Our laboratories run automated work cells day and night, but people still carry the microplates between them.
We need a floor robot that takes one closed plate carrier from cell to cell, supplied with its carrier. We expect to take 30 a year. It is a premium product.

1. The carrier holds at least 30 standard microplates (ANSI/SLAS, 14.35 mm high) and weighs up to 15 kg filled.
2. Each station has a plain, closed shelf 900 ±10 mm high, and nothing that could fetch a carrier. Three round-nosed 12 mm pins stand 5.5 mm proud of it: two 230 mm apart on the far side, and one centred 190 mm nearer the robot. The space above is 430 mm wide and 400 mm high.
3. The station opens the carrier with two keys 270 mm apart, 174 mm above the shelf, which turn 90 degrees (SEMI E62).
4. Routes are marked with 50 mm floor tape. The carrier must seat even if the robot stops 5 mm off. A hand-over takes 30 seconds at most.
5. At most 600 mm wide, 850 mm long and 1,700 mm high, and 180 kg loaded. It turns round in a 900 mm aisle.
6. At least 0.7 m/s, and 5.5 hours on a charge. It crosses 8 mm floor strips while moving.
7. It charges itself at our docks: two contacts, 52 and 78 mm above the floor, 29.4 V, up to 12 A.
8. It works among people, so it must see them on every side and stop. Where moving parts close on the body, leave 25 mm for fingers (ISO 13854) or a slit too narrow for them.
9. It stands a steady push of 250 N at 1,100 mm height.
10. The rooms are clean; it must shed no oil or dust.
11. The builder is a small automation workshop that assembles by hand. There is no money for injection moulds or press dies.

# The design

**What the shelf and the aisle demand**

The hard case is the hand-over: 15 kg (147 N) held out over a shelf that offers no way in from below. The carrier has to travel 450 mm, which takes its back to 375 mm ahead of the axle, just past the nose at 369. Its foot must pass over the highest shelf and its pins: 910 + 5.5 = 915.5 mm. The lift takes the foot from 794 to 924 mm, which leaves 8.5 mm for sag.

The second case is standing up. A tall robot in a narrow aisle has a narrow base, so heavy things go low and the casters go out as far as they can swivel inside the skirt.

**Main choices**

| Question | Taken | Rejected | Why it loses here |
|---|---|---|---|
| Reach | Two-stage slide | Single stage | To stay on its blocks when out, its rail would end 554 mm behind the axle when home; the tail is at 369 |
| Grip | Two tines beside the carrier | Fork under it | The shelf is closed, and the foot sits flush on it |
| Lift | Ball screw | Toothed belt | About 340 N on a 10 mm pulley radius is 3.4 N m, so it needs a gearbox, and a broken belt drops the load |
| Drive | Wheels at mid-length | Wheels at one end | An axle 235 mm off centre sweeps a 1,208 mm circle; the aisle is 900 |
| Frame | Bolted plates and posts | Welded frame | It would need a jig, and machining after welding, to hold the lift square |

**Reaching over the shelf**

Slide base, middle stage and fork plate all stay behind the foremost line of the nose. Only the tines pass it, 42 mm above the carrier's foot, and still 32 mm above the shelf after dropping 10 mm to let go. Each tine is 15 x 36 mm at its root. A front pin carries about 55 N at 228 mm: 12.5 N m / 3,240 mm³ = 4 MPa. Stiffness matters more than strength, so the middle stage is a solid 16 mm plate with two size 12 rails on each face, screwed at every hole. I estimate 2.5 mm of sag at the front pins, still to be tested.

A pinion drives the middle stage. An idler between a fixed rack and the fork's rack doubles the motion. The 50 W motor gives 0.16 N m x 15 x 0.9 / 0.01 m = 216 N at the stage, so 108 N at the fork. Starting 20 kg at 0.5 m/s² takes 10 N plus friction.

**Lifting the slide and its overhang**

Carrier, slide and carriage weigh about 35 kg, or 343 N. The 100 W motor on a 4 mm lead gives 0.32 x 2π x 0.9 / 0.004 = 452 N, and a power-off brake holds the load. The extended carrier puts 147 N x 0.55 m = 81 N m on the guides. With blocks 120 mm apart that is about 340 N a block, light work for size 15.

The two arms that rise through the deck are straight and closed there, and the slide motor and the slide's cables each ride in a smooth sleeve. Their slits stay at 4 mm through the whole stroke. Without its sleeve, the cables' opening, 100 x 30 mm, would let a finger reach the lift carriage, which stops 7 mm under the deck.

**Carrier, seats and door**

Three stacks of eleven nests hold 33 plates. Three pins on the fork enter V-grooves in the carrier's flanges and rear lug; three more grooves in its foot take the station's pins. Each groove's mouth is 8 mm to either side of its middle, against a 5 mm stopping error. A 10 degree wedge hook holds the carrier down against knocks. Its lead screw locks itself, so it needs no power to hold.

Each door latch is a disc that moves two bars. The first 60 degrees of the key's turn draw them; during the rest they stand still.

**Driving, stopping and staying upright**

Each 200 W motor gives 0.64 x 30 x 0.85 = 16 N m, or 213 N at a 75 mm wheel radius. At 3,000 rpm the robot runs 0.785 m/s. Each wheel sits on a sprung rocker that presses it down with about 250 N and follows the floor 9.6 mm up and down. Four casters carry the rest. Stopping 160 kg at 1.2 m/s² takes 192 N, a friction demand of about 0.4 on the two wheels, and 0.26 m of floor.

Two safety scanners on opposite corners look out through a slot that runs all round. They protect people; the contact strip is only a last switch at docking creep. A trip brings a controlled stop, then torque is cut and the brakes fall in.

**Power and cables**

Two bought seven-cell packs match the 29.4 V dock. Down to the cut-off at a tenth of charge they give 2 x 23.7 Ah x 25.2 V x 0.9 = 1,075 Wh, or 195 W over 5.5 hours. Computer, drivers and safety controller share one upright panel. Motor leads cross to the rockers in free spans and to the lift in slack loops. One flat cable serves the fork and rolls round the tail of the middle stage at a radius of 21 mm, 14 times its thickness.

**Pieces for thirty robots a year**

| Family | Material | Process | What it asks of the shape |
|---|---|---|---|
| Base plate, bridges, middle deck | Steel S235 | Laser, drill, tap | Flat; weight low down |
| Posts | Aluminium 6063 | Sawn profile | Square ends, screw ports |
| Rockers, lift and slide plates, tines | Aluminium 6061 | Milled | Few set-ups, dowelled joints |
| Axles, pivot pins, racks, pinions | Steel C45 | Turned or sawn, teeth cut | Standard bearing and key sizes |
| Skirt, end covers, hood | ABS | Vacuum-formed, routed | Open shapes, even wall, split at seams |
| Bezel, crown, plate racks, guards | PA12 | Sintered | No tool, so ribs and bosses are free |
| Carrier walls and door | ABS | Laser and hot bending; milling | Sheet thicknesses |
| Bay liner, panel, brackets | Aluminium and steel sheet | Laser, some bent | Simple bends |

Motors, gearboxes, guides, ball screw, casters, scanners and packs are bought.

**Building and servicing**

Drive modules are built on the bench and pinned to the base plate. Bridges with casters, the middle deck with the lift, the panel and the upper deck follow. Then come slide, bay, hood, skirt and end covers, and last the packs and the side covers. A pack comes out sideways once its side cover and straps are off. With the end cover off too, a scanner comes out with its plate by two screws; with the skirt off, a wheel slides off its axle.

**Check against the brief**

The model below does not yet have the changes that points 8 and 9 call for. All of them hold up its release, because they keep fingers from being crushed and the robot from falling on someone.

1. Plates and load: met, 33 plates and 15 kg.
2. Shelf: met on geometry. Carrier and tines are 384 mm wide; the raised carrier's top is 370 mm above the lowest shelf. Sag to be tested.
3. Door keys: met, 270 mm apart, 174 mm up, 90 degrees.
4. Tape: not shown. The line reader looks down from 23 mm above the floor, and its maker must confirm that it sees the full 50 mm width from there. Seating 5 mm off: within the grooves' capture; sliding home to be tested. Hand-over: met, about 16 s of motion plus ramps; the feet of point 9 must fit into the rest of the 30 s.
5. Size: met, 522 x 738 x 1,500 mm, 755 mm long after point 8 and 592 mm wide after point 9. Mass: to be weighed, 160 kg by estimate and 175 kg after point 9. Turning: met, a 790 mm circle over the stop buttons, which grows to about 840 mm with the wider body and squarer tail.
6. Speed: met, 0.785 m/s. Running time: to be tested against the 195 W budget. Strips: to be tested. The robot needs its momentum, because starting with both front casters against an 8 mm strip takes about 420 N, or 480 N at 175 kg, and the tyres grip with about 300 N.
7. Dock: met, contact bars at 52 and 78 mm on a 15 A fuse.
8. Seeing people and stopping: to be tested. Finger gaps: missed. There are 25 mm over the raised carrier, where round screw heads would take 2, so its top screws are countersunk, except under two screw heads and a radio screw in the bay's roof: they leave as little as 22 mm, so the roof must go up 3 mm inside the hood. There are 25 mm under the extended rails too, and the slits in the deck are 4 mm. But the carrier's sides pass the edges of the bay's opening at 8 to 10 mm, and its two upper front corners come within about 9 mm of the opening's rounded corners. The bay's opening must be 384 + 2 x 25 = 434 mm wide, with corners that leave 25 mm too, which moves the bay's walls, posts and hood outward. Behind the bay, the fork's back corners come home to 6 mm from the hood's tail, and while the slide is out a hand can reach in there through the hatch. Behind the fork the hood must bulge 20 mm further back, to 386 mm from the axle, which is still inside the turning circle.
9. Push: missed. Empty, with casters trailing straight, it tips sideways at 1,422 N x 0.184 m / 1.1 m = 238 N; with casters swivelled inward, at 206 N. Just after reversing, a push toward the tail would tip it at 1,422 N x 0.180 m / 1.1 m = 233 N if its weight stood over the axle, and at less because slide and panel put it further back. With the carrier fully out, I estimate that a forward push of about 110 N high on the hood lifts the rear casters. Against the first two, the whole robot must be 70 mm wider, 592 mm in all, with the casters 35 mm further out on each side and the rear pair 30 mm further back under squarer tail corners; ballast in the nose must bring it to 160 kg empty. Even with casters swivelled inward it then stands 1,570 N x 0.194 m / 1.1 m = 277 N sideways, but people have less room to pass in the aisle. Toward the tail it stands 250 N if its weight lies at most 35 mm behind the axle even when it leans back the 2.6 degrees that the sprung wheels allow, which must be checked on scales. Against the third, two feet must come down to the floor under the nose before the slide goes out; their place and load have to be worked out, and they cost weight and some seconds of the hand-over.
10. Cleanliness: to be tested. The bearings of casters and ball screw are sealed, guides have wipers and the posts are closed profiles.
11. Tooling: met, no injection moulds or press dies; the vacuum-formed covers need formers, and the tyres a simple two-plate mould. Price is not costed.

design.py (build123d, millimetres) builds the pieces and their assembly, and ends with product, the parts list, where each made piece names the folder of its shop programs. Its other words: bodies: what moves as one, the first standing still; joins: how the copies of a body hold; joints: a tree, each at 0 in the pose drawn; stops: copies that meet at the end of a range; couples: gears, screws, belts and cables; followers: pushed along until they touch; rolls: how it runs on the floor; springs: their two ends; cables: drawn only; order: each copy with the way it comes from, and how far; show: about six seconds of the product at work; along: threaded on before the wire is fixed; carries: the load of its use; yearly: how many are made in a year; spec: the ratings, loads, sizes and flows of such a product; drives: what moves each axis; tools: tool points with their payload. Part 1 of 6:

FILE: design.py
"""The nose points to -y, right (+x) and left are as seen when facing it, and the origin lies on the floor between the drive wheels."""

import math
from functools import cache

from build123d import *


UP, DOWN, RIGHT, LEFT, FRONT, REAR = (0, 0, 1), (0, 0, -1), (1, 0, 0), (-1, 0, 0), (0, -1, 0), (0, 1, 0)
SIDES = (1, -1)
NOSE, TAIL = -1, 1
ON, UNDER = (Align.CENTER, Align.CENTER, Align.MIN), (Align.CENTER, Align.CENTER, Align.MAX)
PITCH = {3: 0.5, 4: 0.7, 5: 0.8, 6: 1, 8: 1.25, 12: 1.75}
CLEAR = {3: 3.4, 4: 4.5, 5: 5.5, 6: 6.6, 8: 9}
LEAD_IN, DOWEL, CLINCH_HOLE = 0.5, 6, 5.4
DOWEL_SLIP = DOWEL + 0.1  # reamed, for a pair of dowels whose holes are jig-drilled in both pieces
COUNTERSINK = {4: 2.23, 5: 2.85, 6: 3.42, 8: 4.46}  # from the clearance hole to the rim of an ISO 10642 head
REFERENCE, REFERENCE_PROUD = (4, 8), 2.5  # pins against which the master rail of each guide, and its blocks, are set


def four(x, y):
    return [(i * x, j * y) for j in SIDES for i in SIDES]


def pairs(*points):
    return [(s * x, y) for x, y in points for s in SIDES]


def about(centres, pattern):
    return [(x + u, y + v) for x, y in centres for u, v in pattern]


def ring(radius, angles):
    return [(radius * math.cos(math.radians(a)), radius * math.sin(math.radians(a))) for a in angles]


# ---- Envelope and skin
HALF_W, HALF_L, HEIGHT = 261, 369, 1500
END_R = 380
CORNER_R = {NOSE: 110, TAIL: 165}
WALL, SEAM = 3, 1
OVERSIZE = 0.05  # a deep-formed wall comes out a little thick
SKIN_X = HALF_W - WALL
SKIRT_Z, SKIRT_KNEE, SKIRT_TOP, SKIRT_TOP_X = 22, 140, 161, 236
SKIRT_OPENING, SCANNER_NOTCH, WHEEL_NOTCH, SLOT_FLOOR_T = (200, 190), 74, (232, 30), 1
READER_NOTCH = (64, 56)
CORNER_LIGHT, CORNER_LIGHT_AT = (134, 18), (176, 55)
SLOT_LIGHT, SLOT_LIGHT_Z = (170, 14), 147
BODY_Z, BODY_TOP = 187, 700
STRIP_Z, STRIP_H = 215, 20
BEZEL, BEZEL_AT, BEZEL_LIP = (342, 142), (18, 332), 8
LAMP_POCKET, LAMP_POCKET_Z, LAMP_FLOOR_Y = (220, 112), 329, -335
LAMP, LAMP_Z, LAMP_BOSS = (170, 50), 346, 10
LAMP_HOLES = four(89, 14)
SPEAKER_AT, SPEAKER_Y, SPEAKER_HOLES = (143, 347), -310, ring(24, (0, 90, 180, 270))
COVER_SCREW_Z, TAB_H, TAB_TURN = (335, 660), 30, 16
REAR_VENT, REAR_VENTS = (90, 6), pairs(*[(50 + 14 * k, 620) for k in range(8)])
REAR_SWITCH_Z, PANEL_HOLE = {"Key switch": 640, "Reset button": 595, "Brake button": 550, "Charge socket": 505}, 22.5  # 22 mm control-switch holes
DECK_TOP, DECK_END, DECK_HALF, SPOT_FACE = 723, 215, 214, (9, 0.5)
WELL_HALF, WELL_FRONT, WELL_R, WELL_DRAFT = 156, -211, 30, 15  # the deck is sunk, to leave fingers 25 under the lowered slide (ISO 13854)
SHOULDER_Z, HOOD_KNEE, HOOD_TOP, HOOD_TOP_X = 1160, (202, 1290), 1432, 126
HOOD_EDGE = [(-219, DECK_TOP), (-70, 930), (-245, 1142), (-164, HOOD_TOP)]  # (y, z)
SCOOP_R, BROW_R, LIP_R, LIP_CUT = 220, 40, 20, 6
FACE_BACK, FACE_HALF, FACE_TOP_HALF = 10, 244.5, 113
BAY_HALF, BAY_TOP, BAY_R, BAY_FRONT, BAY_BACK = 200, 1285, 60, -205, 180  # leaves fingers 25 over the raised carrier (ISO 13854)
HATCH_HALF, HATCH_TOP = 185, 980  # in the back wall of the bay; leaves fingers 25 round the raised fork and clamp (ISO 13854)
CAMERA, CAMERA_AT = (30, 66), (73, 1335)  # its lower end stops at the bay's opening
LINK, LINK_AT = (28, 58), (-30, 1370)
STATUS, STATUS_AT = (146, 9), (23, 1212)  # on the back wall of the bay
CROWN_TOP, CROWN_TOP_X, LIGHT_X, LIGHT_GAP, LIGHT_DRAFT = 1462, 110, 105, 0.1, 3
LIGHT_SCREW_Y, LIGHT_LUG = (-100, 140), (10, 12, 15)
CROWN_FRONT, LIGHT_FRONT = -159, -146
STOP_BUTTON_Z, STOP_BUTTON_TURN = 1105, 50  # on the corners of the tail, just under the rib

# ---- Chassis
BASE_Z, BASE_T = 20, 10
BASE_TOP = BASE_Z + BASE_T
CASTER_AT = {TAIL: (188, 205), NOSE: (180, -235)}  # as far out as they can swivel inside the skirt; the front pair carries the load that reaches out
CASTER_H, CASTER_T, CASTER_D, CASTER_TRAIL, CASTER_WELL = 100, 5, 75, 25, 134
CASTERS, CASTER_HOLES = pairs(*CASTER_AT.values()), four(30, 22)
BRIDGE_T, BRIDGE_EDGE, BRIDGE_EAR, ACCESS_D = 8, 135, 27, 13
BRIDGE_TOP = CASTER_H + BRIDGE_T
PILLARS = pairs((235, 122), (72, 305))
SKIRT_SPACERS = pairs((110, 295), (215, 205))
SCANNER_AT, SCANNER_HOLES = (-163, 249), four(25, 25)  # on opposite corners, so that each sees one end and one flank
SCANNER_PLATE, SCANNER_FEET, SCANNER_RELIEF = (108, 80, 2), pairs((48, 0)), 11  # a scanner comes off with its plate, by two screws from above
POST, POST_WALL, POST_PORT, POST_THREAD = 40, 4, 13, 16
POST_ENDS = [(POST_PORT, POST_PORT), (-POST_PORT, -POST_PORT)]
LOWER_POSTS, UPPER_POSTS, TOWER_POSTS = four(115, 165), four(232, 161), pairs((235, -70), (235, 100))
MIDDLE_Z, MIDDLE_T, UPPER_T = 300, 6, 8
MIDDLE_TOP, UPPER_Z = MIDDLE_Z + MIDDLE_T, BODY_TOP - UPPER_T
TOWER_H, TOWER_SCREW_Z = 435, (780, 1110)
RIB_Z, RIB_T, RIB_PLAY, SEAM_TURN = BODY_TOP + TOWER_H, 8, 0.1, 4
FOOT_SPACERS, HOOD_FOOT = pairs((42, 338)), (104, 80)
DECK_SPACERS = pairs((120, -295), (175, -150), (175, 190))
HARNESS_HOLES, GROMMET_D = pairs((165, 250)), 44
FANS, FAN_HOLES = pairs((48, -175)), four(35.75, 35.75)  # 80 mm fan
IMU_AT, IMU_HOLES = (0, -110), pairs((26, 0))
BATTERY, BATTERIES, POLE_X, BATTERY_PLAY = (110, 120, 200), pairs((193, 0)), 40, 0.5  # one behind each side cover
TRAY_T, TRAY_WALL, STRAP_Y, STRAP_LIP, PAD, PAD_ROOM = 1.5, 20, 75, 50, (40, 40, 4), 3
STRAP_HOLES = four(14, STRAP_Y)
READER, READER_Y, READER_Z, BRACKET_T = (58, 46, 30), -345, 23, 2
READER_HOLES, READER_FEET = pairs((16, -335)), pairs((46, -335))
CONTACT_Y, CONTACT_BLOCK, CONTACT_BAR, CONTACT_Z = 327, (120, 25, 62), (90, 12, 19), (52, 78)
CONTACT_STUD_X, CONTACT_FEET = 28, pairs((52, CONTACT_Y + 12.5))
TERMINAL_L, TERMINAL_HOLE, LUG_T, LUG_L = 35, 12, 1, 20

# ---- Drive modules
WHEEL_D, WHEEL_W, TRACK, HUB_D, HUB_T = 150, 40, 420, 126, 30
AXLE_Z, WHEEL_X = WHEEL_D / 2, (TRACK - WHEEL_W) / 2
AXLE_D, KEY, KEY_L, KEY_SEAT, KEY_WAY = 20, 6, 22, 3.5, 2.8  # DIN 6885 key 6 x 6 on a 20 shaft
BEARING_D, BEARING_W, BEARING_GAP, PILOT, END_PLAY = 42, 12, 8, 3, 0.2  # 6004; the pair alone locates the axle, and the gearbox's output floats on its key
CIRCLIP_T, CIRCLIP_GROOVE = 1.2, (19, 1.3)  # DIN 471 for a 20 shaft
ROCKER_X, ROCKER_T, ROCKER_TAIL = 144, 38, (-10, 4)
ROCKER_MID = ROCKER_X + ROCKER_T / 2
BEARING_X = (ROCKER_X + PILOT, ROCKER_X + PILOT + BEARING_W + BEARING_GAP)
GEARBOX, GEARBOX_TOP, GEARBOX_HOLES, WHEEL_RATIO = 64, 62, four(25, 25), 30
AXLE_X, AXLE_CENTRE = ROCKER_X - GEARBOX - 1, 5
KEY_X = (ROCKER_X - GEARBOX / 2, WHEEL_X + HUB_T / 2)
CAP_D, CAP_T = 32, 4
PIVOT_Y, PIVOT_Z, PIVOT_EYE = -115, 48, 13  # low, so that driving and braking change the wheel's load little
PIVOT_D, PIVOT_BUSH_D, CHEEK_IN, CHEEK_OUT, CHEEK_H, CHEEK_Y, PIVOT_FOOT = 16, 18, 20.1, 35, 35, (-22, 34), 4
CHEEK_MID, PIVOT_FLAT = (CHEEK_IN + CHEEK_OUT) / 2, (10, 1)  # a set screw on this flat keeps the pin from turning
PIVOT_FLOAT = 0.3  # the cap seats on the pin, and cannot pinch the cheeks onto the rocker
PIVOT_SCREWS, PIVOT_DOWELS = four(CHEEK_MID, 15), pairs((CHEEK_MID, 27))
SPRING_Y, SPRING_D, SPRING_WIRE, SPRING_FITTED, SPRING_FREE, SPRING_COILS = 100, 30, 2.8, 90, 126, 11  # 250 N a wheel: enough to drive, and the castors keep two thirds of the weight
ROD_D, ROD_L, ROD_THREAD, STOP_RING, SPRING_CAP_T = 12, 175, 35, (22, 16), 5
ROD_FLATS, ROD_FLATS_Z, ROD_HOLE, ROD_SHIFT = (10, 12), 26, 18, 0.8  # across and long, for a spanner; the rocker's hole is centred on its swing
SPRING_Z = AXLE_Z + ROCKER_TAIL[1]
BUMP_Z = SPRING_Z + 19
ROCKER_SWING = 4.8
SERVO = {60: dict(pilot=50, circle=70, screw=5, shaft=14, reach=30, flange=8, brake=35, encoder=25),  # standard servo flanges
         40: dict(pilot=30, circle=46, screw=4, shaft=8, reach=25, flange=6, brake=32, encoder=22)}
WHEEL_MOTOR, LIFT_MOTOR, SLIDE_MOTOR = (60, 75), (40, 65), (40, 50)
SERVO_HOLES = {size: ring(s["circle"] / 2, (45, 135, 225, 315)) for size, s in SERVO.items()}

# ---- Lift
LIFT, LEAD, PORT_Z = 130, 4, 900  # takes the carrier's foot to 924, over a load port's seat at 900 +-10 (SEMI E15.1) and its pins
GUIDE = {15: dict(high=15, total=28, wide=34, long=61, gap=4.3, pitch=60, screw=4, sink=(7.5, 5.3), holes=four(13, 13), thread=5),  # HGH15CA
         12: dict(high=8, total=13, wide=27, long=45, gap=3, pitch=25, screw=3, sink=(6, 4.5), holes=four(10, 10), thread=3.5)}  # MGN12H
PLATE_T, MAST_W, MAST_Y, RAIL_X = 12, 200, GUIDE[15]["total"], 70
MAST_BACK = MAST_Y + PLATE_T
MAST_SCREWS, MAST_DOWELS = pairs((88, MAST_Y + PLATE_T / 2)), pairs((48, MAST_Y + PLATE_T / 2))
LIFT_RAIL_Z, LIFT_RAIL_L = 520, 340
LIFT_RAIL_HOLES = pairs(*[(RAIL_X, LIFT_RAIL_Z + k * GUIDE[15]["pitch"]) for k in range(-2, 3)])
LIFT_BLOCKS = pairs((RAIL_X, 405), (RAIL_X, 525))
MAST_PINS = [(x - (15 + REFERENCE[0]) / 2, z) for x, z in LIFT_RAIL_HOLES[::8]]
CARRIAGE_PINS = [(x - (GUIDE[15]["wide"] + REFERENCE[0]) / 2, z) for x, z in LIFT_BLOCKS[::2]]
CARRIAGE_HALF, CARRIAGE_Z, CARRIAGE_H = 115, 375, 180
ARM_SCREW_Z, ARM_DOWEL_Z, ARM_TOP_Y, ARM_SPAN = (395, 465, 535), (415, 515), (-95, -30, 35), (-110, 50)
ARM_X = CARRIAGE_HALF + PLATE_T / 2
BALL_Y, BLOCK_W, BLOCK_END, BLOCK_SCREW_X, BLOCK_DOWEL_X = 76, 56, 104, 20, 9
NUT_Z, NUT_BLOCK_T, NUT_D, NUT_HOLES = 503, 30, 28, ring(19, (45, 135, 225, 315))  # DIN 69051 flanged nut 16 x 4
SUPPORT_Z, SUPPORT_T, THRUST_D, THRUST_W, COVER_T = 449, 20, 28, 8, 4  # 7001 pair
SUPPORT_TOP, COVER_HOLES = SUPPORT_Z + SUPPORT_T, ring(20, (0, 90, 180, 270))
LIFT_MOTOR_Z, COUPLING_Z, SCREW_END_Z = 394, 407, 423
BUFFER_D, BUFFER_H, SENSOR_HOLES = 12, 10, pairs((6, 0))
SENSOR_W, SENSOR_GAP = 10, 1.5
LIFT_SENSORS = [((BLOCK_W + SENSOR_W) / 2 + SENSOR_GAP, NUT_Z + NUT_BLOCK_T / 2 + k * LIFT) for k in (0, 1)]

# ---- Telescopic slide, fork and clamp
# As on a reach truck, all that lies lower than a station's seat stays behind the nose. Only two tines reach out, beside the carrier and under its flanges.
STAGE, STAGE_GAP, SLIDE_T, MID_T, FORK_T = 225, GUIDE[12]["total"], 10, 16, 15
SLIDE_Z = 733  # leaves fingers 25 between the lowered rails and the nose of the deck (ISO 13854)
SLIDE_TOP = SLIDE_Z + SLIDE_T
MID_Z = SLIDE_TOP + STAGE_GAP
MID_TOP = MID_Z + MID_T
FORK_Z = MID_TOP + STAGE_GAP
FORK_TOP = FORK_Z + FORK_T
SLIDE_HALF, SLIDE_SPAN, TONGUE_HALF, TONGUE_END = 135, (-175, 140), 60, 320
MID_HALF, MID_L, STAGE_Y, STAGE_RAIL_L = 95, 480, 100, 470
FORK_HALF, FORK_SPAN, FORK_CORNER, WING_BACK = 110, (88, 348), (30, 10), 200
TINE_X, TINE_T, TINE_TOP, TINE_DEEP, TINE_TIP, TINE_TAPER, HEEL_BACK = 177, 15, 872, 36, -152, 18, 152
TINE_SCREW_Y, TINE_DOWEL_Y, TINE_SINK = (98, 142), (112, 128), (11, 6.5)
BASE_BLOCKS, FORK_BLOCKS = pairs((RAIL_X, -108), (RAIL_X, 82)), pairs((RAIL_X, 125), (RAIL_X, 300))
STAGE_RAIL_HOLES = pairs(*[(RAIL_X, STAGE_Y + k * GUIDE[12]["pitch"]) for k in range(-9, 10)])  # a screw in each, so that rails and plate bend as one
SUNK_D, SUNK_GRIP = 6, 7  # counterbores for M3, and the plate that is left under the head
STAGE_RAIL_PINS = [(x + (12 + REFERENCE[0]) / 2, y) for x, y in STAGE_RAIL_HOLES[1::36]]  # the master rail is the one beside the drive pinion
BASE_PINS, FORK_PINS = ([(x + (GUIDE[12]["wide"] + REFERENCE[0]) / 2, y) for x, y in blocks[1::2]] for blocks in (BASE_BLOCKS, FORK_BLOCKS))
MODULE, TEETH, FACE_W, BACKLASH, PINION_HUB, SLIDE_RATIO = 1, 20, 10, 0.1, 10, 15
PITCH_R = MODULE * TEETH / 2
RACK_L, RACK_PITCH_H, RACK_GAPS = 249, STAGE_GAP + MID_T / 2 - PITCH_R, 39
RACK_HOLES, RACK_CROSS = (-100, 0, 100), (10, 5)  # tapped from the back, and beside each across the rack; no head stands among the teeth
RACK_H, RACK_SHIFT, RACK_X, DRIVE_RACK_X = RACK_PITCH_H + MODULE, 36 * math.pi * MODULE, MID_HALF + 1 + FACE_W / 2, -85
PINION_AT, PINION_Z = (DRIVE_RACK_X - RACK_PITCH_H - PITCH_R, 80), MID_Z - FACE_W - 0.5
RACK_Y = {"base": STAGE_Y - RACK_SHIFT, "fork": STAGE_Y + RACK_SHIFT, "drive": PINION_AT[1] + RACK_SHIFT}
REDUCER_L, REDUCER_PILOT, REDUCER_HOLES = 52, 26, ring(17, (45, 135, 225, 315))
GUARD, GUARD_X, GUARD_HOLES = (28, 40, 16.5), -6, [(-12, s * 26) for s in SIDES]  # about the drive pinion
RACK_COVER, RACK_COVER_WEB, RACK_COVER_HOLES = 32, (15, FACE_W + 2), [(y, 0) for y in (-210, -50, 50, 210)]  # about the idler
RACK_COVER_CLEAR = 4.8  # ISO 273 coarse for M4: the long sintered cover shrinks unevenly
SLEEVE, SLEEVE_AT, SLEEVE_HOLES = (50, 80), (PINION_AT[0], PINION_AT[1] + 15), [(-16, 33), (4, 33)]
SLEEVE_L = SLIDE_Z + LIFT - UPPER_Z + 5  # it never leaves the deck
DOG, DOG_HOLES, DOG_SINK, SLIDE_BUFFER_D = (30, 12, 11), pairs((9, 0)), (8, 4.5), 10
HOME_X, DOG_REACH = -4, DOG[1] + BUFFER_H
OUT_X = HOME_X + DOG[0] + SENSOR_W + 2 * SENSOR_GAP
BASE_STOPS, MID_STOPS = [(HOME_X, 92), (OUT_X, -122)], [(HOME_X, 330), (OUT_X, 95)]  # for home and out; each carries a buffer that is struck end on
MID_DOGS, FORK_DOGS = ([(HOME_X, home[1] - DOG_REACH), (OUT_X, out[1] + DOG_REACH + STAGE)] for home, out in (BASE_STOPS, MID_STOPS))
STAGE_SENSORS = [((HOME_X + OUT_X) / 2, y - k * STAGE) for k, (_, y) in enumerate(MID_DOGS)]
FLAT_CABLE, CABLE_X, CABLE_LOOP_Y, TROUGH, LEAD_HOLE = (10, 1.5), -36, 312, (12, 1.2), 14  # one loop of 14 times its thickness, which rolls round the tail of the middle stage
CABLE_DROP_Y, CABLE_RISE_Y, CABLE_NOTCH = -20, 215, (14, 35)
CABLE_SLEEVE, CABLE_SLEEVE_AT, CABLE_SLEEVE_HOLES = (92, 22), (0, CABLE_DROP_Y), [(-24, 0), (32, 0)]
CABLE_SLEEVE_L = SLIDE_Z + LIFT - UPPER_Z - 3  # it still stands in the deck when the lift is up, and ends above the cables' bends
CABLE_CLAMP, CABLE_CLAMP_HOLES, BASE_CLAMP, FORK_CLAMP = (30, 10, 3), pairs((10, 0)), (CABLE_X, 55), (CABLE_X, 280)
PIN_D, PIN_SHANK, PIN_TIGHT, PIN_DEPTH, SEAT_RISE, VEE, VEE_RUN = 12, 8, 0.03, 9, 10, 8, 14
FRONT_PINS, REAR_PIN, SEAT_SENSOR_X = pairs((TINE_X + TINE_T / 2, -140)), (0, 108), 15
SEAT_Y, STATION_PINS = -80, pairs((115, -145)) + [(0, 45)]  # the foot's grooves point to the middle of the station's pins, under the carrier's centre of mass
# The clamp lies across the fork. Its own y runs from the rear seat pin to the left, and its own x to the tail.
CLAMP, CLAMP_SPARE, CLAMP_RAIL_Y, CLAMP_RAIL_L = 15, 2, 55, 70
HOOK_Y, HOOK, HOOK_NOSE, HOOK_WEDGE, HOOK_SINK = 45, (28, 48, 8), 8, 10, (6, 3.2)  # a 10 degree wedge: 50 N press the carrier onto its pin with 130 N, and friction locks it
HOOK_ARM, HOOK_ARM_Y = (16, 12, 16), 35  # the actuator lies beside the hook, and pushes on this
LEDGE_Y, LEDGE_T = 20, 5
ACTUATOR_X, ACTUATOR_Y, ACTUATOR, ACTUATOR_HOLES = 38, 60, (24, 68, 21), four(18, 22)
HOOK_Z = FORK_TOP + GUIDE[12]["total"]
CLAMP_AXIS_Z = FORK_TOP + ACTUATOR[2] / 2

# ---- Carrier
CARRIER, CARRIER_R, CARRIER_Z, CARRIER_FRONT = (380, 324), 25, 968, -187
CARRIER_BACK, FRAME_T, FRAME_W, END_T = 75, 18, 9, 10  # the slide takes it clear of the nose
FRAME_Y, CARRIER_FLOOR = CARRIER_FRONT + FRAME_T, CARRIER_Z - CARRIER[1] / 2
SHELL_HALF, SHELL_R, COLLAR_T = 170, 3, 6  # narrower than the front, for the tines
SHELL_Y, SHELL_SEAM_X, SHELL_SEAM = FRAME_Y + COLLAR_T, -55, 0.2  # welded
FLANGE, FLANGE_FRONT, FLANGE_HOLES, FLANGE_HOLE_Z = (22, 120, 20), -22, (-7, 40, 87), 14  # about a front seat pin
LUG_ROOT, LUG_NOSE, LUG_SCREW_X = (80, 10, 20), 19, 30  # about the rear seat pin
MOUTH, GASKET, GASKET_SEAT = (324, 279), (4, 3), 2
FOOT, FOOT_Y, FOOT_SINK = (320, 260, 12), -51, (8, 2.5)
FOOT_SCREWS = pairs((145, SHELL_Y + END_T / 2), (145, CARRIER_BACK - END_T / 2))
DOOR, DOOR_T, DOOR_LEAD = (CARRIER[0] - 2 * FRAME_W - 1, CARRIER[1] - 2 * FRAME_W - 1), 16, 2
DOOR_COVER_T, DOOR_SCREWS, DOOR_GRIP, DOOR_GRIP_Y = FRAME_T - DOOR_T, four(172.5, 135) + four(172.5, 30), (104, 8), -138
REGISTERS, REGISTER = [(-58, 105), (58, -105)], (9, 8)  # for the two pins of a station's door opener, after SEMI E62
KEEPER, KEEPER_Y, KEEPER_HOLES, RING_GAP = (58, 10, 1.5), 146, pairs((23, 0)), 1.2
LATCH_X, CAM_D, CAM_PIN_R, CAM_START, BAR_W, BAR_TIP, LATCH_FLOOR, BAR_T = 135, 76, 24, -8, 33, 158.5, 5, 4
CAM_TURN, CAM_DRAW, BAR_SLOT, BAR_LOBE = 90, 60, 4.2, 11  # an opener's keys turn 90 degrees (SEMI E62): the first 60 draw the bars, which then dwell
BAR_RAMP, BAR_RAMP_ANGLE = 2, 30  # draws in a door that stands 2 proud
CAM_PIN, CAM_PIN_HOLE, KEY_SLOT = ring(CAM_PIN_R, [90 - CAM_START])[0], 3.97, (13, 5.5, 4)
DETENT_R, DETENT_LAND, PLUNGER, PLUNGER_BALL, DIMPLE = 35, 30.5, (5, 6), 4, 2.8  # about 300 N mm at locked and at open
LABWARE, NEST_W, NEST_PITCH, NESTS = (85.48, 127.76, 14.35), 86.5, (110, 24), 11  # ANSI/SLAS microplate
RACK_FRONT, RACK_WALL_Y, RACK_STOP_Y, RACK_HALF, RACK_T = -152, -114, -23.5, 54, 3
RUNNER_X, KERB_H, KERB_LEAD = 37, 2.5, (4, 12)
NEST_Z = CARRIER_Z + (RACK_T - NESTS * NEST_PITCH[1]) / 2
RACK_COLUMNS, RACK_FEET, INSERT = [(k * NEST_PITCH[0], 0) for k in (-1, 0, 1)], [(43, -106), (43, -34)], (5, 8)
RACK_NUTS = about(RACK_COLUMNS, pairs(RACK_FEET[0]))
RACK_TOP_NUTS = [(x + s * u, v) for x, _ in RACK_COLUMNS for s in SIDES for u, v in RACK_FEET]

# ---- Bay, hood frame and electrics
LINER_T, LINER_X, STAND_T, STAND_HALF, STAND_Y = 2, TOWER_POSTS[0][0] - POST / 2, 4, 100, 130
ROOF, ROOF_FRONT, ROOF_HALF, BAY_KNEE = BAY_TOP + LINER_T, -192, 191, 1230
BACK_SCREWS, FLANGE_SCREWS = [(BAY_BACK - 15, z) for z in (780, 1170)], [(y, BAY_KNEE - 18) for y in (-150, 0, 130)]
ROOF_SCREWS = pairs((70, -167), (70, STAND_Y + 20))
CROWN_SCREWS = pairs((60, -125), (60, STAND_Y - 25))
CROWN_BOARDS, CROWN_BOARD, CROWN_BOARD_HOLES = [(0, -75), (0, 155)], (150, 30), pairs((68, 0))
FACE_SCREWS = pairs((88, 1395))
RADIO, RADIO_AT, IMU = (80, 110, 30), (0, 20), (40, 40, 20)
PANEL_Y, PANEL_T, PANEL_HALF, PANEL_Z, PANEL_H = UPPER_POSTS[0][1] + POST / 2, 4, 245, 314, 370
PANEL_SCREW_Z, PANEL_GROMMETS = (360, 635), [(0, 372)] + pairs((185, 372))
EAR, EAR_T, PLUG = 12, 3, 8
UNITS = {"Computer": ((170, 100, 55), [(-105, 610)]),  # width, height and depth; places on the panel as (x, z)
         "Safety controller": ((90, 100, 70), [(55, 610)]),
         "Converter": ((60, 100, 40), [(145, 610)]),
         "Hold relay": ((18, 60, 40), [(187, 610)]),
         "Diode module": ((18, 60, 25), [(208, 610)]),
         "Contactor": ((40, 60, 55), [(70, 490), (120, 490)]),
         "Fuse block": ((64, 120, 45), [(185, 480)]),
         "Servo driver": ((44, 80, 70), [(130, 375), (-130, 375), (70, 375), (-70, 375)])}
SOCKET_PITCH = 20
SOCKETS = {"Computer": (4, 2), "Safety controller": (4, 5), "Converter": (1, 2), "Hold relay": (1, 3), "Diode module": (1, 3), "Contactor": (1, 3), "Fuse block": (3, 6), "Servo driver": (2, 4)}  # columns, rows
BOARD_T, BOARD_LIFT, BOARD_CORNER, BOARD_HOLE = 1.6, 10, 2, 3.2
POWER_BOARD, POWER_BOARD_AT, POWER_BOARD_HOLES = (110, 100), (-150, 490), four(50, 45)
POWER_PLUGS = [(x, y) for y in (35, -35) for x in (-30, 0, 30)]
CONTROL_BOARD, CONTROL_BOARD_AT, CONTROL_BOARD_HOLES = (120, 100), (-20, 490), four(55, 45)
CONTROL_PLUGS = [(x, y) for y in (40, -40) for x in range(-40, 41, 20)] + [(x, y) for x in (-50, 50) for y in (-20, 0, 20)] + [(-18, 28), (-28, -8)]
CROWN_PLUGS = pairs((25, CROWN_BOARD[1] / 2))
LAMP_BOARD, LAMP_PLUG = (190, 40), (-88, 0)


# ---- Modelling helpers
def at(x=0, y=0, z=0, axis=UP, across=None):
    """A place whose own z points along axis, and whose own x points along across."""
    return Location(Plane((x, y, z), across or (REAR if abs(axis[0]) > 0.9 else RIGHT), axis))


FLIP = Rot(180, 0, 0)


def pattern(places, points, z=0):
    return [place * Pos(x, y, z) for place in places for x, y in points]


def level(points, z, axis=UP, across=None):
    return [at(x, y, z, axis, across) for x, y in points]


def upright(points, y, axis=FRONT, across=None):
    return [at(x, y, z, axis, across) for x, z in points]


def drill(places, d, depth):
    with Locations(*places):
        Cylinder(d / 2, depth, align=UNDER, mode=Mode.SUBTRACT)


def tap(places, size, depth):
    """Blind tapped holes, drilled three pitches deeper than the thread."""
    drill(places, size, depth)
    drill(places, round(size - PITCH[size] + 0.01, 1), depth + 3 * PITCH[size])


def sink(places, d, depth=LEAD_IN):
    """A 90 degree lead-in or countersink at the mouth of a hole of diameter d."""
    with Locations(*places):
        Cone(d / 2, d / 2 + depth, depth, align=UNDER, mode=Mode.SUBTRACT)


def boss(places, d, height):
    with Locations(*places):
        Cylinder(d / 2, height, align=ON)


def slab(width, length, radius, centre=(0, 0), plane=Plane.XY):
    with BuildSketch(plane) as outline:
        with Locations(centre):
            RectangleRounded(width, length, radius)
    return outline.sketch


def oval(size, centre=(0, 0), grow=0, plane=Plane.XZ):
    with BuildSketch(plane) as outline:
        with Locations(centre):
            SlotOverall(size[0] + 2 * grow, size[1] + 2 * grow)
    return outline.sketch


def half_section(*points):
    """The half section of a turned piece, as (radius, z)."""
    with BuildSketch(Plane.XZ) as section:
        Polygon(*points, align=None)
    return section.sketch


def sleeve(bore, outside, length, edge=LEAD_IN):
    r, big = bore / 2, outside / 2
    return half_section((r + edge, 0), (big - edge, 0), (big, edge), (big, length - edge), (big - edge, length), (r + edge, length), (r, length - edge), (r, edge))


def beside(points, distance):
    """The line that runs parallel to these points, on their left."""
    line = [Vector(*p) for p in points]
    normals = [Vector(a.Y - b.Y, b.X - a.X).normalized() for a, b in zip(line, line[1:])]
    return [p + (m + n) * (distance / (1 + m.dot(n))) for p, m, n in zip(line, normals[:1] + normals, normals + normals[-1:])]


def bent(plane, points, thickness, *radii):
    """The section of a bent sheet: one face runs through points, the sheet lies to their left, and radii are inside."""
    near, far = beside(points, 0), beside(points, thickness)
    turns = [(b - a).cross(c - b).Z > 0 for a, b, c in zip(near, near[1:], near[2:])]
    radii = radii if len(radii) > 1 else radii * len(turns)
    with BuildSketch(plane) as section:
        with BuildLine():
            FilletPolyline(*near, radius=[r + thickness * left for r, left in zip(radii, turns)])
            FilletPolyline(*far, radius=[r + thickness * (not left) for r, left in zip(radii, turns)])
            Line(near[0], far[0])
            Line(near[-1], far[-1])
        make_face()
    return section.sketch


def corner(end):
    """Centre of the corner at the nose or tail, and half the angle of the arc between the two corners."""
    x, reach = HALF_W - CORNER_R[end], END_R - CORNER_R[end]
    return x, end * (HALF_L - END_R + math.sqrt(reach**2 - x**2)), math.degrees(math.asin(x / reach))


def plan(inset, z=0, front=None):
    """The robot's outline from above, so far inside the envelope; with front, the nose is cut off there."""
    with BuildSketch(Plane.XY.offset(z)) as outline:
        with BuildLine():
            edge, ends = HALF_W - inset, []
            for end in (TAIL,) if front else (TAIL, NOSE):
                _, y, half = corner(end)
                u, v = ring(END_R - inset, [90 - half])[0]
                v = end * (v + HALF_L - END_R)
                ThreePointArc((-u, v), (0, end * (HALF_L - inset)), (u, v))
                for s in SIDES:
                    RadiusArc((s * u, v), (s * edge, y), s * end * (CORNER_R[end] - inset))
                ends.append(y)
            if front:
                FilletPolyline((edge, ends[0]), (edge, front), (-edge, front), (-edge, ends[0]), radius=CORNER_R[TAIL] - inset)
            else:
                for s in SIDES:
                    Line((s * edge, ends[0]), (s * edge, ends[1]))
        make_face()
    return outline.sketch


def round_end(section, end, start=None):
    """A wall of this section, drawn at the right side, carried round the nose or tail; with start, its sides run on to that y."""
    x, y, half = corner(end)
    face = section.face().moved(Pos(0, y))
    with BuildPart() as wall:
        if start is not None:
            extrude(face, abs(y - start), dir=(0, -end, 0))
        for centre, angle in (((x, y), 90 - half), ((0, end * (HALF_L - END_R)), 2 * half), ((-x, y), 90 - half)):
            axis = Axis((*centre, 0), (0, 0, end))
            add(Solid.revolve(face, angle, axis))
            face = face.rotate(axis, angle)
        if start is not None:
            extrude(face, abs(y - start), dir=(0, -end, 0))
    return wall.part


def profile(points, radii, depth, inner, low, high=HEIGHT):
    """Half of a cover seen from the front, filled in to x = inner: its skin runs up through points, and this outline lies depth inside it."""
    line = beside(points, depth)
    with BuildSketch(Plane.XZ) as outline:
        with BuildLine():
            FilletPolyline(*line, radius=[r - depth for r in radii])
            Polyline(line[-1], (-POST, line[-1].Y), (-POST, line[0].Y), line[0])
        make_face()
        with Locations((inner, low)):
            Rectangle(HALF_L, high - low, align=Align.MIN, mode=Mode.INTERSECT)
    return outline.sketch


def run_on(a, b, z):
    """The point at height z on the line through a and b."""
    return a[0] + (b[0] - a[0]) * (z - a[1]) / (b[1] - a[1]), z


# ---- Skin
FLAT_X = HALF_W - 100


def skirt_profile(depth, low=SKIRT_Z):
    knee = (SKIN_X, SKIRT_KNEE)
    return profile([run_on((HALF_W, SKIRT_Z), knee, 0), knee, (SKIRT_TOP_X, SKIRT_TOP), (0, SKIRT_TOP)], (10, 10), depth, FLAT_X, low)


@cache
def skirt_layer(outer, inner, end=NOSE, start=None):
    return round_end(skirt_profile(outer) - skirt_profile(inner), end, start)


def skirt_opening(end, wheels=True):
    """What is cut out of the skirt's top: the room of the chassis, and notches for the scanner's head and the rising wheels."""
    with BuildSketch() as opening:
        RectangleRounded(2 * SKIRT_OPENING[0], 2 * SKIRT_OPENING[1], 16)
        with Locations((end * SCANNER_AT[0], end * SCANNER_AT[1] / 2)):
            SlotCenterToCenter(SCANNER_AT[1], SCANNER_NOTCH, rotation=90)
        if wheels:
            RectangleRounded(2 * WHEEL_NOTCH[0], 2 * WHEEL_NOTCH[1], 8)
    return opening.sketch


def skirt_windows(end):
    with BuildSketch(Plane.XZ) as windows:
        if end == NOSE:
            with Locations(*pairs(CORNER_LIGHT_AT)):
                SlotOverall(*CORNER_LIGHT)
            with Locations((0, SLOT_LIGHT_Z)):
                SlotOverall(*SLOT_LIGHT)
            RectangleRounded(READER_NOTCH[0], 2 * READER_NOTCH[1], 14)
        else:
            with Locations(*[(0, z) for z in CONTACT_Z]):
                SlotOverall(CONTACT_BAR[0] + 2, CONTACT_BAR[1] + 2)
    return windows.sketch


def skirt(end):
    with BuildPart() as part:
        add(skirt_layer(0, WALL, end, 0))
        extrude(plan(HALF_W - FLAT_X - 10, SKIRT_TOP), WALL, dir=DOWN)
        split(bisect_by=Plane((0, end * SEAM / 2, 0), z_dir=(0, end, 0)))
        extrude(skirt_opening(end).moved(Pos(0, 0, SKIRT_KNEE)), POST, dir=UP, mode=Mode.SUBTRACT)
        extrude(skirt_windows(end).moved(Pos(0, end * (HALF_L - 134))), HALF_L, dir=(0, end, 0), mode=Mode.SUBTRACT)
        drill(level([(x, end * y) for x, y in SKIRT_SPACERS], SKIRT_TOP), CLEAR[5], WALL)
    return part.part


def make_front_skirt():
    return skirt(NOSE)


def make_rear_skirt():
    return skirt(TAIL)


def slot_floor(end):
    """A matt sheet, bonded on top of the skirt, so that the scanner sees no glare; it covers the wheels."""
    with BuildPart() as part:
        extrude(plan(HALF_W - SKIRT_TOP_X + 5), SLOT_FLOOR_T, dir=UP)
        split(bisect_by=Plane((0, end * SEAM / 2, 0), z_dir=(0, end, 0)))
        extrude(skirt_opening(end, wheels=False), SLOT_FLOOR_T, dir=UP, mode=Mode.SUBTRACT)
        drill(level([(x, end * y) for x, y in SKIRT_SPACERS], SLOT_FLOOR_T), CLEAR[4], SLOT_FLOOR_T)
    return part.part


def make_front_slot_floor():
    return slot_floor(NOSE)


def make_rear_slot_floor():
    return slot_floor(TAIL)


def skirt_patch(size, centre, grow, outer, inner):
    with BuildPart() as part:
        add(skirt_layer(outer, inner))
        extrude(oval(size, centre, grow).moved(Pos(0, -HALF_L - 5)), 130 if centre[0] else 42, dir=REAR, mode=Mode.INTERSECT)
    return part.part


def skirt_lens(size, centre):
    """A diffuser that fills its window, with a flange that is bonded to the inside of the skirt."""
    with BuildPart() as part:
        add(skirt_patch(size, centre, -0.4, -0.6, WALL + 1))
        add(skirt_patch(size, centre, 3, WALL, 2 * WALL))
    return part.part


def make_right_lens():
    return skirt_lens(CORNER_LIGHT, CORNER_LIGHT_AT)


def make_left_lens():
    with BuildPart() as part:
        mirror(make_right_lens(), Plane.YZ)
    return part.part


def make_slot_lens():
    return skirt_lens(SLOT_LIGHT, (0, SLOT_LIGHT_Z))


def make_right_lamp():
    return skirt_patch(CORNER_LIGHT, CORNER_LIGHT_AT, -4, 2 * WALL, 2 * WALL + 2)


def make_left_lamp():
    with BuildPart() as part:
        mirror(make_right_lamp(), Plane.YZ)
    return part.part


def make_slot_lamp():
    return skirt_patch(SLOT_LIGHT, (0, SLOT_LIGHT_Z), -3, 2 * WALL, 2 * WALL + 2)


def band(end, outer, inner, low, high):
    """An upright wall round the nose or tail, between two insets."""
    return round_end(half_section((HALF_W - inner, low), (HALF_W - outer, low), (HALF_W - outer, high), (HALF_W - inner, high)), end)


def make_front_cover():
    with BuildPart() as part:
        add(band(NOSE, WALL, 2 * WALL, BODY_Z, BODY_TOP))
        extrude(oval(BEZEL, BEZEL_AT, -BEZEL_LIP), HALF_L, dir=FRONT, mode=Mode.SUBTRACT)
        drill([at(0, -HALF_L, STRIP_Z, FRONT)], 7, 3 * WALL)  # bumper lead
    return part.part


def rear_vents(places=REAR_VENTS):
    """Air rises from the scanner's slot past the drivers and the computer, and leaves here."""
    with BuildSketch(Plane.XZ) as vents:
        with Locations(*places):
            SlotOverall(*REAR_VENT, rotation=90)
    return vents.sketch


def make_rear_cover():
    with BuildPart() as part:
        add(band(TAIL, WALL, 2 * WALL, BODY_Z, BODY_TOP))
        extrude(rear_vents(), HALF_L, dir=REAR, mode=Mode.SUBTRACT)
        drill([at(0, HALF_L, z, REAR) for z in REAR_SWITCH_Z.values()], PANEL_HOLE, 3 * WALL)
        drill([at(0, HALF_L, STRIP_Z, REAR)], 7, 3 * WALL)
    return part.part


SIDE_Y = (corner(NOSE)[1] + SEAM, corner(TAIL)[1] - SEAM)
SIDE_SCREWS = [(s * UPPER_POSTS[0][1], z) for z in COVER_SCREW_Z for s in SIDES]


@cache
def make_side_cover():
    with BuildPart() as part:
        with BuildSketch():
            with Locations((SIDE_Y[0], BODY_Z)):
                Rectangle(SIDE_Y[1] - SIDE_Y[0], BODY_TOP - BODY_Z, align=Align.MIN)
            with Locations((0, 600)), GridLocations(70, 12, 3, 6):
                SlotOverall(58, 4.5, mode=Mode.SUBTRACT)
            with Locations(*SIDE_SCREWS):
                Circle(CLEAR[5] / 2, mode=Mode.SUBTRACT)
            with Locations((SIDE_Y[1] - 50, STRIP_Z)):
                Circle(3.5, mode=Mode.SUBTRACT)
        extrude(amount=WALL)
    return part.part


def cover_tab(end):
    """A joining tab, bonded inside a corner of the cover; it lies on a post, under the side cover."""
    x, y, _ = corner(end)
    section = half_section((SKIN_X - 2 * WALL, -TAB_H / 2), (SKIN_X - WALL, -TAB_H / 2), (SKIN_X - WALL, TAB_H / 2), (SKIN_X - 2 * WALL, TAB_H / 2)).face().moved(Pos(0, y))
    with BuildPart() as part:
        extrude(section, abs(y) - UPPER_POSTS[0][1] + 15, dir=(0, -end, 0))
        add(Solid.revolve(section, TAB_TURN, Axis((x, y, 0), (0, 0, end))))
        drill([at(SKIN_X - WALL, end * UPPER_POSTS[0][1], 0, RIGHT)], CLEAR[5], WALL)
    return part.part


@cache
def make_front_tab():
    return cover_tab(NOSE)


@cache
def make_rear_tab():
    return cover_tab(TAIL)


def make_front_bumper():
    return band(NOSE, 0, WALL, STRIP_Z - STRIP_H / 2, STRIP_Z + STRIP_H / 2)


def make_rear_bumper():
    return band(TAIL, 0, WALL, STRIP_Z - STRIP_H / 2, STRIP_Z + STRIP_H / 2)


@cache
def make_side_bumper():
    with BuildPart() as part:
        Box(SIDE_Y[1] - SIDE_Y[0], STRIP_H, WALL, align=ON)
    return part.part


def nose_patch(outline, inset, back):
    """What lies behind the skin at this inset, inside an outline seen from the front, as far as y = back."""
    with BuildPart() as part:
        extrude(plan(inset), BODY_TOP, dir=UP)
        extrude(outline.moved(Pos(0, back)), HALF_L, dir=FRONT, mode=Mode.INTERSECT)
    return part.part


def make_bezel():
    pocket, rim = (0, LAMP_POCKET_Z), -BEZEL_LIP - 0.5
    with BuildPart() as part:
        add(band(NOSE, 1, WALL, BODY_Z, BODY_TOP))
        extrude(oval(BEZEL, BEZEL_AT), HALF_L, dir=FRONT, mode=Mode.INTERSECT)
        add(nose_patch(oval(BEZEL, BEZEL_AT, rim), 2, SPEAKER_Y))
        add(nose_patch(oval(BEZEL, BEZEL_AT, rim - 2.5), 4, SPEAKER_Y), mode=Mode.SUBTRACT)
        add(nose_patch(oval(LAMP_POCKET, pocket, 2.5), 2, LAMP_FLOOR_Y + WALL))
        add(nose_patch(slab(56, 56, 27.9, SPEAKER_AT, Plane.XZ), 2, SPEAKER_Y))
        extrude(oval(LAMP_POCKET, pocket).moved(Pos(0, LAMP_FLOOR_Y)), POST, dir=FRONT, mode=Mode.SUBTRACT)
        extrude(slab(LAMP[0] - 8, LAMP[1] - 8, 10, (0, LAMP_Z), Plane.XZ), HALF_L, dir=FRONT, mode=Mode.SUBTRACT)
        posts = about([(0, LAMP_Z)], LAMP_HOLES)
        boss(upright(posts, LAMP_FLOOR_Y + WALL, REAR), 7.5, LAMP_BOSS)
        drill(upright(posts, LAMP_FLOOR_Y + WALL + LAMP_BOSS, REAR), 2.3, LAMP_BOSS)
        drill(upright([SPEAKER_AT], -HALF_L), 40, HALF_L + SPEAKER_Y - 6)
        drill(upright(about([SPEAKER_AT], [(0, 0)] + ring(7, range(0, 360, 60)) + ring(14, range(0, 360, 30))), SPEAKER_Y, REAR), 4, 6)
        drill(upright(about([SPEAKER_AT], SPEAKER_HOLES), SPEAKER_Y, REAR), 2.3, 9)
    return part.part


def make_lamp_lens():
    with BuildPart() as part:
        extrude(slab(*LAMP, 14), WALL)
    return part.part


def deck_profile(depth, low=BODY_TOP + SEAM):
    edge = (SKIN_X - 1.2, DECK_TOP)
    return profile([run_on((SKIN_X, BODY_TOP), edge, UPPER_Z - 10), edge, (0, DECK_TOP)], (12,), depth, FLAT_X, low)


def lift_openings(grow):
    """Where the lift's arms, the sleeve of the slide's motor and the cables pass through the deck."""
    with BuildSketch() as openings:
        with Locations(*pairs((ARM_X, sum(ARM_SPAN) / 2))):
            RectangleRounded(PLATE_T + 2 * grow, ARM_SPAN[1] - ARM_SPAN[0] + 2 * grow, 4)
        with Locations(SLEEVE_AT):
            RectangleRounded(SLEEVE[0] + 2 * grow, SLEEVE[1] + 2 * grow, 4 + grow)
        with Locations(CABLE_SLEEVE_AT):
            RectangleRounded(CABLE_SLEEVE[0] + 2 * grow, CABLE_SLEEVE[1] + 2 * grow, 4 + grow)
        with Locations((-ARM_X, ARM_SPAN[1])):  # the left arm's slot runs on into the sleeve's
            Rectangle(PLATE_T + 2 * grow, POST)
    return openings.sketch


def deck_outline():
    """The deck cover from above: the whole nose, then only the floor of the bay."""
    nose = corner(NOSE)[1] - SEAM
    steps = [(HALF_L, -HALF_L - 20), (HALF_L, nose), (FACE_HALF - 1, nose), (FACE_HALF - 1, nose + 24), (DECK_HALF, nose + 24), (DECK_HALF, DECK_END)]
    with BuildSketch() as outline:
        Polygon(*steps, *[(-x, y) for x, y in steps[::-1]], align=None)
        fillet([v for v in vertices() if abs(v.X) < HALF_L], 4)
        add(lift_openings(4), mode=Mode.SUBTRACT)
    return outline.sketch


def deck_well(depth):
    """The room of the sunk floor under the slide, grown by depth; it is open at the back."""
    grow, length = depth * math.tan(math.radians(45 - WELL_DRAFT / 2)), HALF_L - WELL_FRONT
    with BuildPart() as well:
        floor = slab(2 * (WELL_HALF + grow), length + 2 * grow, WELL_R + grow, (0, WELL_FRONT + length / 2), Plane.XY.offset(BODY_TOP + WALL - depth))
        extrude(floor, DECK_TOP - BODY_TOP + depth, dir=UP, taper=-WELL_DRAFT)
        fillet(edges().group_by(Axis.Z)[0], 4 + depth)
    return well.part

def deck_body(depth, low, back):
    """All that lies under the deck cover, from depth below its face."""
    with BuildPart() as body:
        add(round_end(deck_profile(depth, low), NOSE, back))
        extrude(plan(HALF_W - FLAT_X - 10, low), DECK_TOP - depth - low, dir=UP)
        split(bisect_by=Plane((0, back, 0), z_dir=FRONT))
        add(deck_well(depth), mode=Mode.SUBTRACT)
        rim = [e for e in edges().group_by(Axis.Z)[-1] if abs(e.center().X) < WELL_HALF + 12 and WELL_FRONT - 12 < e.center().Y < back - 1]
        fillet(rim, 4 + WALL - depth)
    return body.part


def make_deck_cover():
    with BuildPart() as part:
        add(deck_body(0, BODY_TOP - 10, DECK_END + 10))
        add(deck_body(WALL, BODY_TOP - 12, DECK_END + 20), mode=Mode.SUBTRACT)
        extrude(deck_outline(), BAY_TOP, dir=UP, mode=Mode.INTERSECT)
        extrude(plan(-1, BODY_TOP + SEAM) - plan(4 * WALL, BODY_TOP + SEAM), POST, dir=DOWN, mode=Mode.SUBTRACT)
        drill(level(DECK_SPACERS, DECK_TOP), CLEAR[5], WALL)
        drill(level(DECK_SPACERS, DECK_TOP), *SPOT_FACE)
    return part.part


HOOD_LOW, HOOD_HIGH = BODY_TOP - 30, HOOD_TOP + 30
HOOD_SIDE = [(SKIN_X, HOOD_LOW), (SKIN_X, SHOULDER_Z), HOOD_KNEE, run_on(HOOD_KNEE, (HOOD_TOP_X, HOOD_TOP), HOOD_HIGH)]


def hood_profile(depth, inner=0, low=HOOD_LOW + 10, high=HOOD_HIGH - 10):
    return profile(HOOD_SIDE, (60, 1500), depth, inner, low, high)


def hood_scoop(depth):
    """The hood seen from the side, from depth behind its front edge to where the tail begins to curve."""
    line = beside([run_on(*HOOD_EDGE[:2], HOOD_LOW - 20), *HOOD_EDGE[1:3], run_on(*HOOD_EDGE[2:], HOOD_HIGH + 20)], -depth)
    with BuildSketch(Plane.YZ) as outline:
        with BuildLine():
            FilletPolyline(*line, radius=[SCOOP_R + depth, BROW_R - depth])
            Polyline(line[-1], (corner(TAIL)[1], line[-1].Y), (corner(TAIL)[1], line[0].Y), line[0])
        make_face()
    return outline.sketch


def hood_side(depth):
    """The straight part of the right half of the hood, filled, with the lip that turns in along its front edge."""
    with BuildPart() as part:
        extrude(hood_profile(depth), HALF_L, both=True)
        extrude(hood_scoop(depth), HALF_L, both=True, mode=Mode.INTERSECT)
        lip = [e for e in edges() if e.center().X > 50 and max(v.Y for v in e.vertices()) < 0 and e.bounding_box().size.Z > 0.1]
        fillet(lip, LIP_R - depth)
    return part.part


def hood_tail(section):
    x, y, half = corner(TAIL)
    face, first = section.face().moved(Pos(0, y)), Axis((x, y, 0), UP)
    return [Solid.revolve(face, 90 - half, first), Solid.revolve(face.rotate(first, 90 - half), half, Axis((0, HALF_L - END_R, 0), UP))]


def hood_outline():
    """The trim line of a hood shell, seen from the side."""
    with BuildSketch(Plane.YZ) as outline:
        add(Plane.YZ.to_local_coords(hood_scoop(LIP_CUT)))
        with Locations((0, HOOD_LOW)):
            Rectangle(HALF_L + 20, HOOD_HIGH - HOOD_LOW, align=Align.MIN)
        with Locations((corner(NOSE)[1], BODY_TOP + SEAM)):
            Rectangle(2 * HALF_L, HOOD_TOP - SEAM / 2 - BODY_TOP - SEAM, align=Align.MIN, mode=Mode.INTERSECT)
        with Locations((HOOD_EDGE[2][0], HOOD_EDGE[1][1])):
            brow = Rectangle(HALF_L, SHOULDER_Z + 200 - HOOD_EDGE[1][1], align=Align.MIN, mode=Mode.PRIVATE)
        add(brow & Plane.YZ.to_local_coords(hood_scoop(LIP_CUT)))
    return outline.sketch


def tail_corner(side, inset, z):
    """A place on a corner of the tail, whose z points out through the hood."""
    x, y, _ = corner(TAIL)
    return Pos(side * x, y) * Rot(0, 0, 90 - side * (90 - STOP_BUTTON_TURN)) * at(CORNER_R[TAIL] - inset, 0, z, RIGHT)


def tail_seam(side, inset, z):
    """The same, beside the seam."""
    return Pos(0, HALF_L - END_R) * Rot(0, 0, 90 - side * SEAM_TURN) * at(END_R - inset, 0, z, RIGHT)


def rib_screws(side, inset, z=RIB_Z + RIB_T / 2):
    return [tail_seam(side, inset, z), tail_corner(side, inset, z)]


def hood_foot_screws(side, inset, z=DECK_TOP - WALL + RIB_T / 2):
    return [tail_seam(side, inset, z)]


@cache
def make_right_hood():
    with BuildPart() as part:
        add(hood_side(0))
        add(hood_side(WALL), mode=Mode.SUBTRACT)
        add(hood_tail(hood_profile(0) - hood_profile(WALL)))
        extrude(hood_outline().moved(Pos(SEAM / 2)), HALF_W, dir=RIGHT, mode=Mode.INTERSECT)
        drill([at(SKIN_X, y, z, RIGHT) for _, y in TOWER_POSTS[::2] for z in TOWER_SCREW_Z], CLEAR[5], WALL)
        drill(rib_screws(1, WALL - 0.5) + hood_foot_screws(1, WALL - 0.5), CLEAR[5], 2 * WALL)
        drill([tail_corner(1, WALL - 1, STOP_BUTTON_Z)], PANEL_HOLE, 2 * WALL)
    return part.part


def make_left_hood():
    with BuildPart() as part:
        mirror(make_right_hood(), Plane.YZ)
    return part.part


FACE_LINE = beside(HOOD_EDGE, -FACE_BACK)
SLOPE = Vector(0, *tuple(FACE_LINE[3] - FACE_LINE[2])[:2]).normalized()
FASCIA_OUT = Vector(RIGHT).cross(SLOPE)


def fascia(x, z, out=0):
    """A place on the back of the hood's sloping face, whose z points out through it."""
    y, _ = run_on(tuple(FACE_LINE[2])[:2], tuple(FACE_LINE[3])[:2], z)
    return at(x, y, z, tuple(FASCIA_OUT)) * Pos(0, 0, out)


def pillar_places():
    """Four places on the straight parts of the face's pillars, on its back, with z pointing forward."""
    spots = [(FACE_LINE[0], FACE_LINE[1], 0.22), (FACE_LINE[1], FACE_LINE[2], 0.76)]
    return [at(s * (LINER_X + 9), *tuple(a + (b - a) * f)[:2], (0, a.Y - b.Y, b.X - a.X), RIGHT) for a, b, f in spots for s in SIDES]


def make_hood_face():
    foot, top = (run_on(tuple(a)[:2], tuple(b)[:2], z) for a, b, z in ((*FACE_LINE[:2], DECK_TOP + 0.5), (*FACE_LINE[2:], HOOD_TOP - 1.5)))
    edge = Plane(fascia(0, BAY_TOP, -1))
    rise = lambda z: (z - BAY_TOP) / SLOPE.Z
    with BuildPart() as part:
        extrude(bent(Plane.YZ, [foot, *[tuple(p)[:2] for p in FACE_LINE[1:3]], top], WALL, SCOOP_R + FACE_BACK - WALL, BROW_R - FACE_BACK), FACE_HALF, both=True)
        with BuildSketch(edge):
            for s in SIDES:
                shoulder = [(FACE_HALF + 1, SHOULDER_Z + 1), (HOOD_KNEE[0] - 14, HOOD_KNEE[1]), (FACE_TOP_HALF - 2, HOOD_TOP + 2), (FACE_HALF + 1, HOOD_TOP + 2)]
                Polygon(*[(s * x, rise(z)) for x, z in shoulder[::s]], align=None)
            for size, (x, z) in ((CAMERA, CAMERA_AT), (LINK, LINK_AT)):
                with Locations((x, rise(z))):
                    RectangleRounded(size[0] + 1, size[1] + 1, 4)
        extrude(amount=2 * WALL, mode=Mode.SUBTRACT)
        with BuildSketch(edge.offset(-HALF_L)):
            RectangleRounded(2 * BAY_HALF, 2 * HALF_L, BAY_R, align=(Align.CENTER, Align.MAX))
        extrude(amount=2 * HALF_L, mode=Mode.SUBTRACT)
        drill([fascia(x, z, WALL) for x, z in FACE_SCREWS], CLEAR[4], WALL)
    return part.part


@cache
def make_face_block():
    with BuildPart() as part:
        Box(18, 30, 20, align=UNDER)
        drill([at(9, 0, -11, RIGHT)], 4, 18)
    return part.part


def lean(z):
    return z * math.tan(math.radians(LIGHT_DRAFT))


def light_screws(z):
    """Places on the sides of a top light whose rim is at z."""
    high = LIGHT_LUG[2] / 2
    return [at(s * (LIGHT_X - lean(high)), y, z + high, (s, 0, lean(1))) for y in LIGHT_SCREW_Y for s in SIDES]


def make_crown():
    low, high, rise = HALF_W - HOOD_TOP_X, HALF_W - CROWN_TOP_X, CROWN_TOP - HOOD_TOP
    with BuildPart() as part:
        loft([plan(low, 0, CROWN_FRONT), plan(high, rise, LIGHT_FRONT - 5)], ruled=True)
        loft([plan(low + 5, WALL, CROWN_FRONT + 5), plan(high + 2, rise - WALL, LIGHT_FRONT - 3)], ruled=True, mode=Mode.SUBTRACT)
        extrude(plan(high + 11, rise, LIGHT_FRONT + 6), 2 * WALL, dir=DOWN, mode=Mode.SUBTRACT)
        face, (deep, wide, tall) = LIGHT_X - WALL, LIGHT_LUG
        for s in SIDES:
            lug = [(face - deep, rise - WALL), (face, rise - WALL), (face, rise), (face - lean(tall), rise + tall), (face - deep, rise + tall)]
            with BuildSketch(*[Plane.XZ.offset(-y) for y in LIGHT_SCREW_Y]):
                Polygon(*[(s * x, z) for x, z in lug[::s]], align=None)
            extrude(amount=wide / 2, both=True)
        drill(light_screws(rise + LIGHT_GAP), 2.3, WALL + deep)
        add(band(TAIL, low + 4, low + 4 + WALL, -10, 0))  # a tongue behind the top edges of the hood
        posts = about(CROWN_BOARDS, CROWN_BOARD_HOLES)
        boss(level(posts, WALL), 7.5, 16)
        drill(level(posts, WALL + 16), 2.3, 10)
        drill(level(CROWN_SCREWS, WALL), CLEAR[4], WALL)
        drill([at(0, 40, WALL)], 14, WALL)  # lamp leads
    return part.part


def top_light_body(depth, low=0):
    inset, rise = HALF_W - LIGHT_X + depth, HEIGHT - CROWN_TOP - LIGHT_GAP
    with BuildPart() as part:
        loft([plan(inset + lean(z), z, LIGHT_FRONT + depth + lean(z)) for z in (low, rise - depth)], ruled=True)
        fillet(edges().group_by(Axis.Z)[-1], 6 - depth)
    return part.part


def make_top_light():
    with BuildPart() as part:
        add(top_light_body(0))
        add(top_light_body(WALL, -1), mode=Mode.SUBTRACT)
        drill(light_screws(0), CLEAR[3], WALL + 1)
    return part.part


# ---- Chassis
def hub(side, x):
    """A place on the wheels' axis, x out from the middle; its z points outward and its x to the tail."""
    return at(side * x, 0, AXLE_Z, (side, 0, 0), REAR)


PIVOTS, RODS = pairs((ROCKER_MID, PIVOT_Y)), pairs((ROCKER_MID, SPRING_Y))
ALL_PILLARS = [(x, end * y) for end in (TAIL, NOSE) for x, y in PILLARS]


def scanner_place(end, z):
    return at(end * SCANNER_AT[0], end * SCANNER_AT[1], z, across=(end, end, 0))


def make_base_plate():
    with BuildPart() as part:
        extrude(plan(10), BASE_T, dir=UP)
        with BuildSketch():
            with Locations(*pairs(*[(x + CASTER_WELL / 2, y) for x, y in CASTER_AT.values()])):
                SlotCenterToCenter(CASTER_WELL, CASTER_WELL)
            with Locations(*pairs((WHEEL_X - 5 + WHEEL_W, 0))):  # open at the side, so that a wheel slides off its axle
                RectangleRounded(2 * WHEEL_W, WHEEL_D - 4, 6)
            with Locations((0, READER_Y - 10)):
                RectangleRounded(READER[0] + 4, READER[1] + 26, 5)
        extrude(amount=BASE_T, mode=Mode.SUBTRACT)
        drill(level(ALL_PILLARS, BASE_T), 8, BASE_T)
        drill(level(about(PIVOTS, PIVOT_DOWELS), BASE_T), DOWEL - 0.02, BASE_T)
        drill(level(CONTACT_FEET + about(PIVOTS, PIVOT_SCREWS), BASE_T), 6, BASE_T)
        drill(level(READER_FEET, BASE_T), 4, BASE_T)
        drill(level(RODS, BASE_T), CLEAR[8], BASE_T)
        sink(level(RODS, 0, DOWN), CLEAR[8], COUNTERSINK[8])
    return part.part
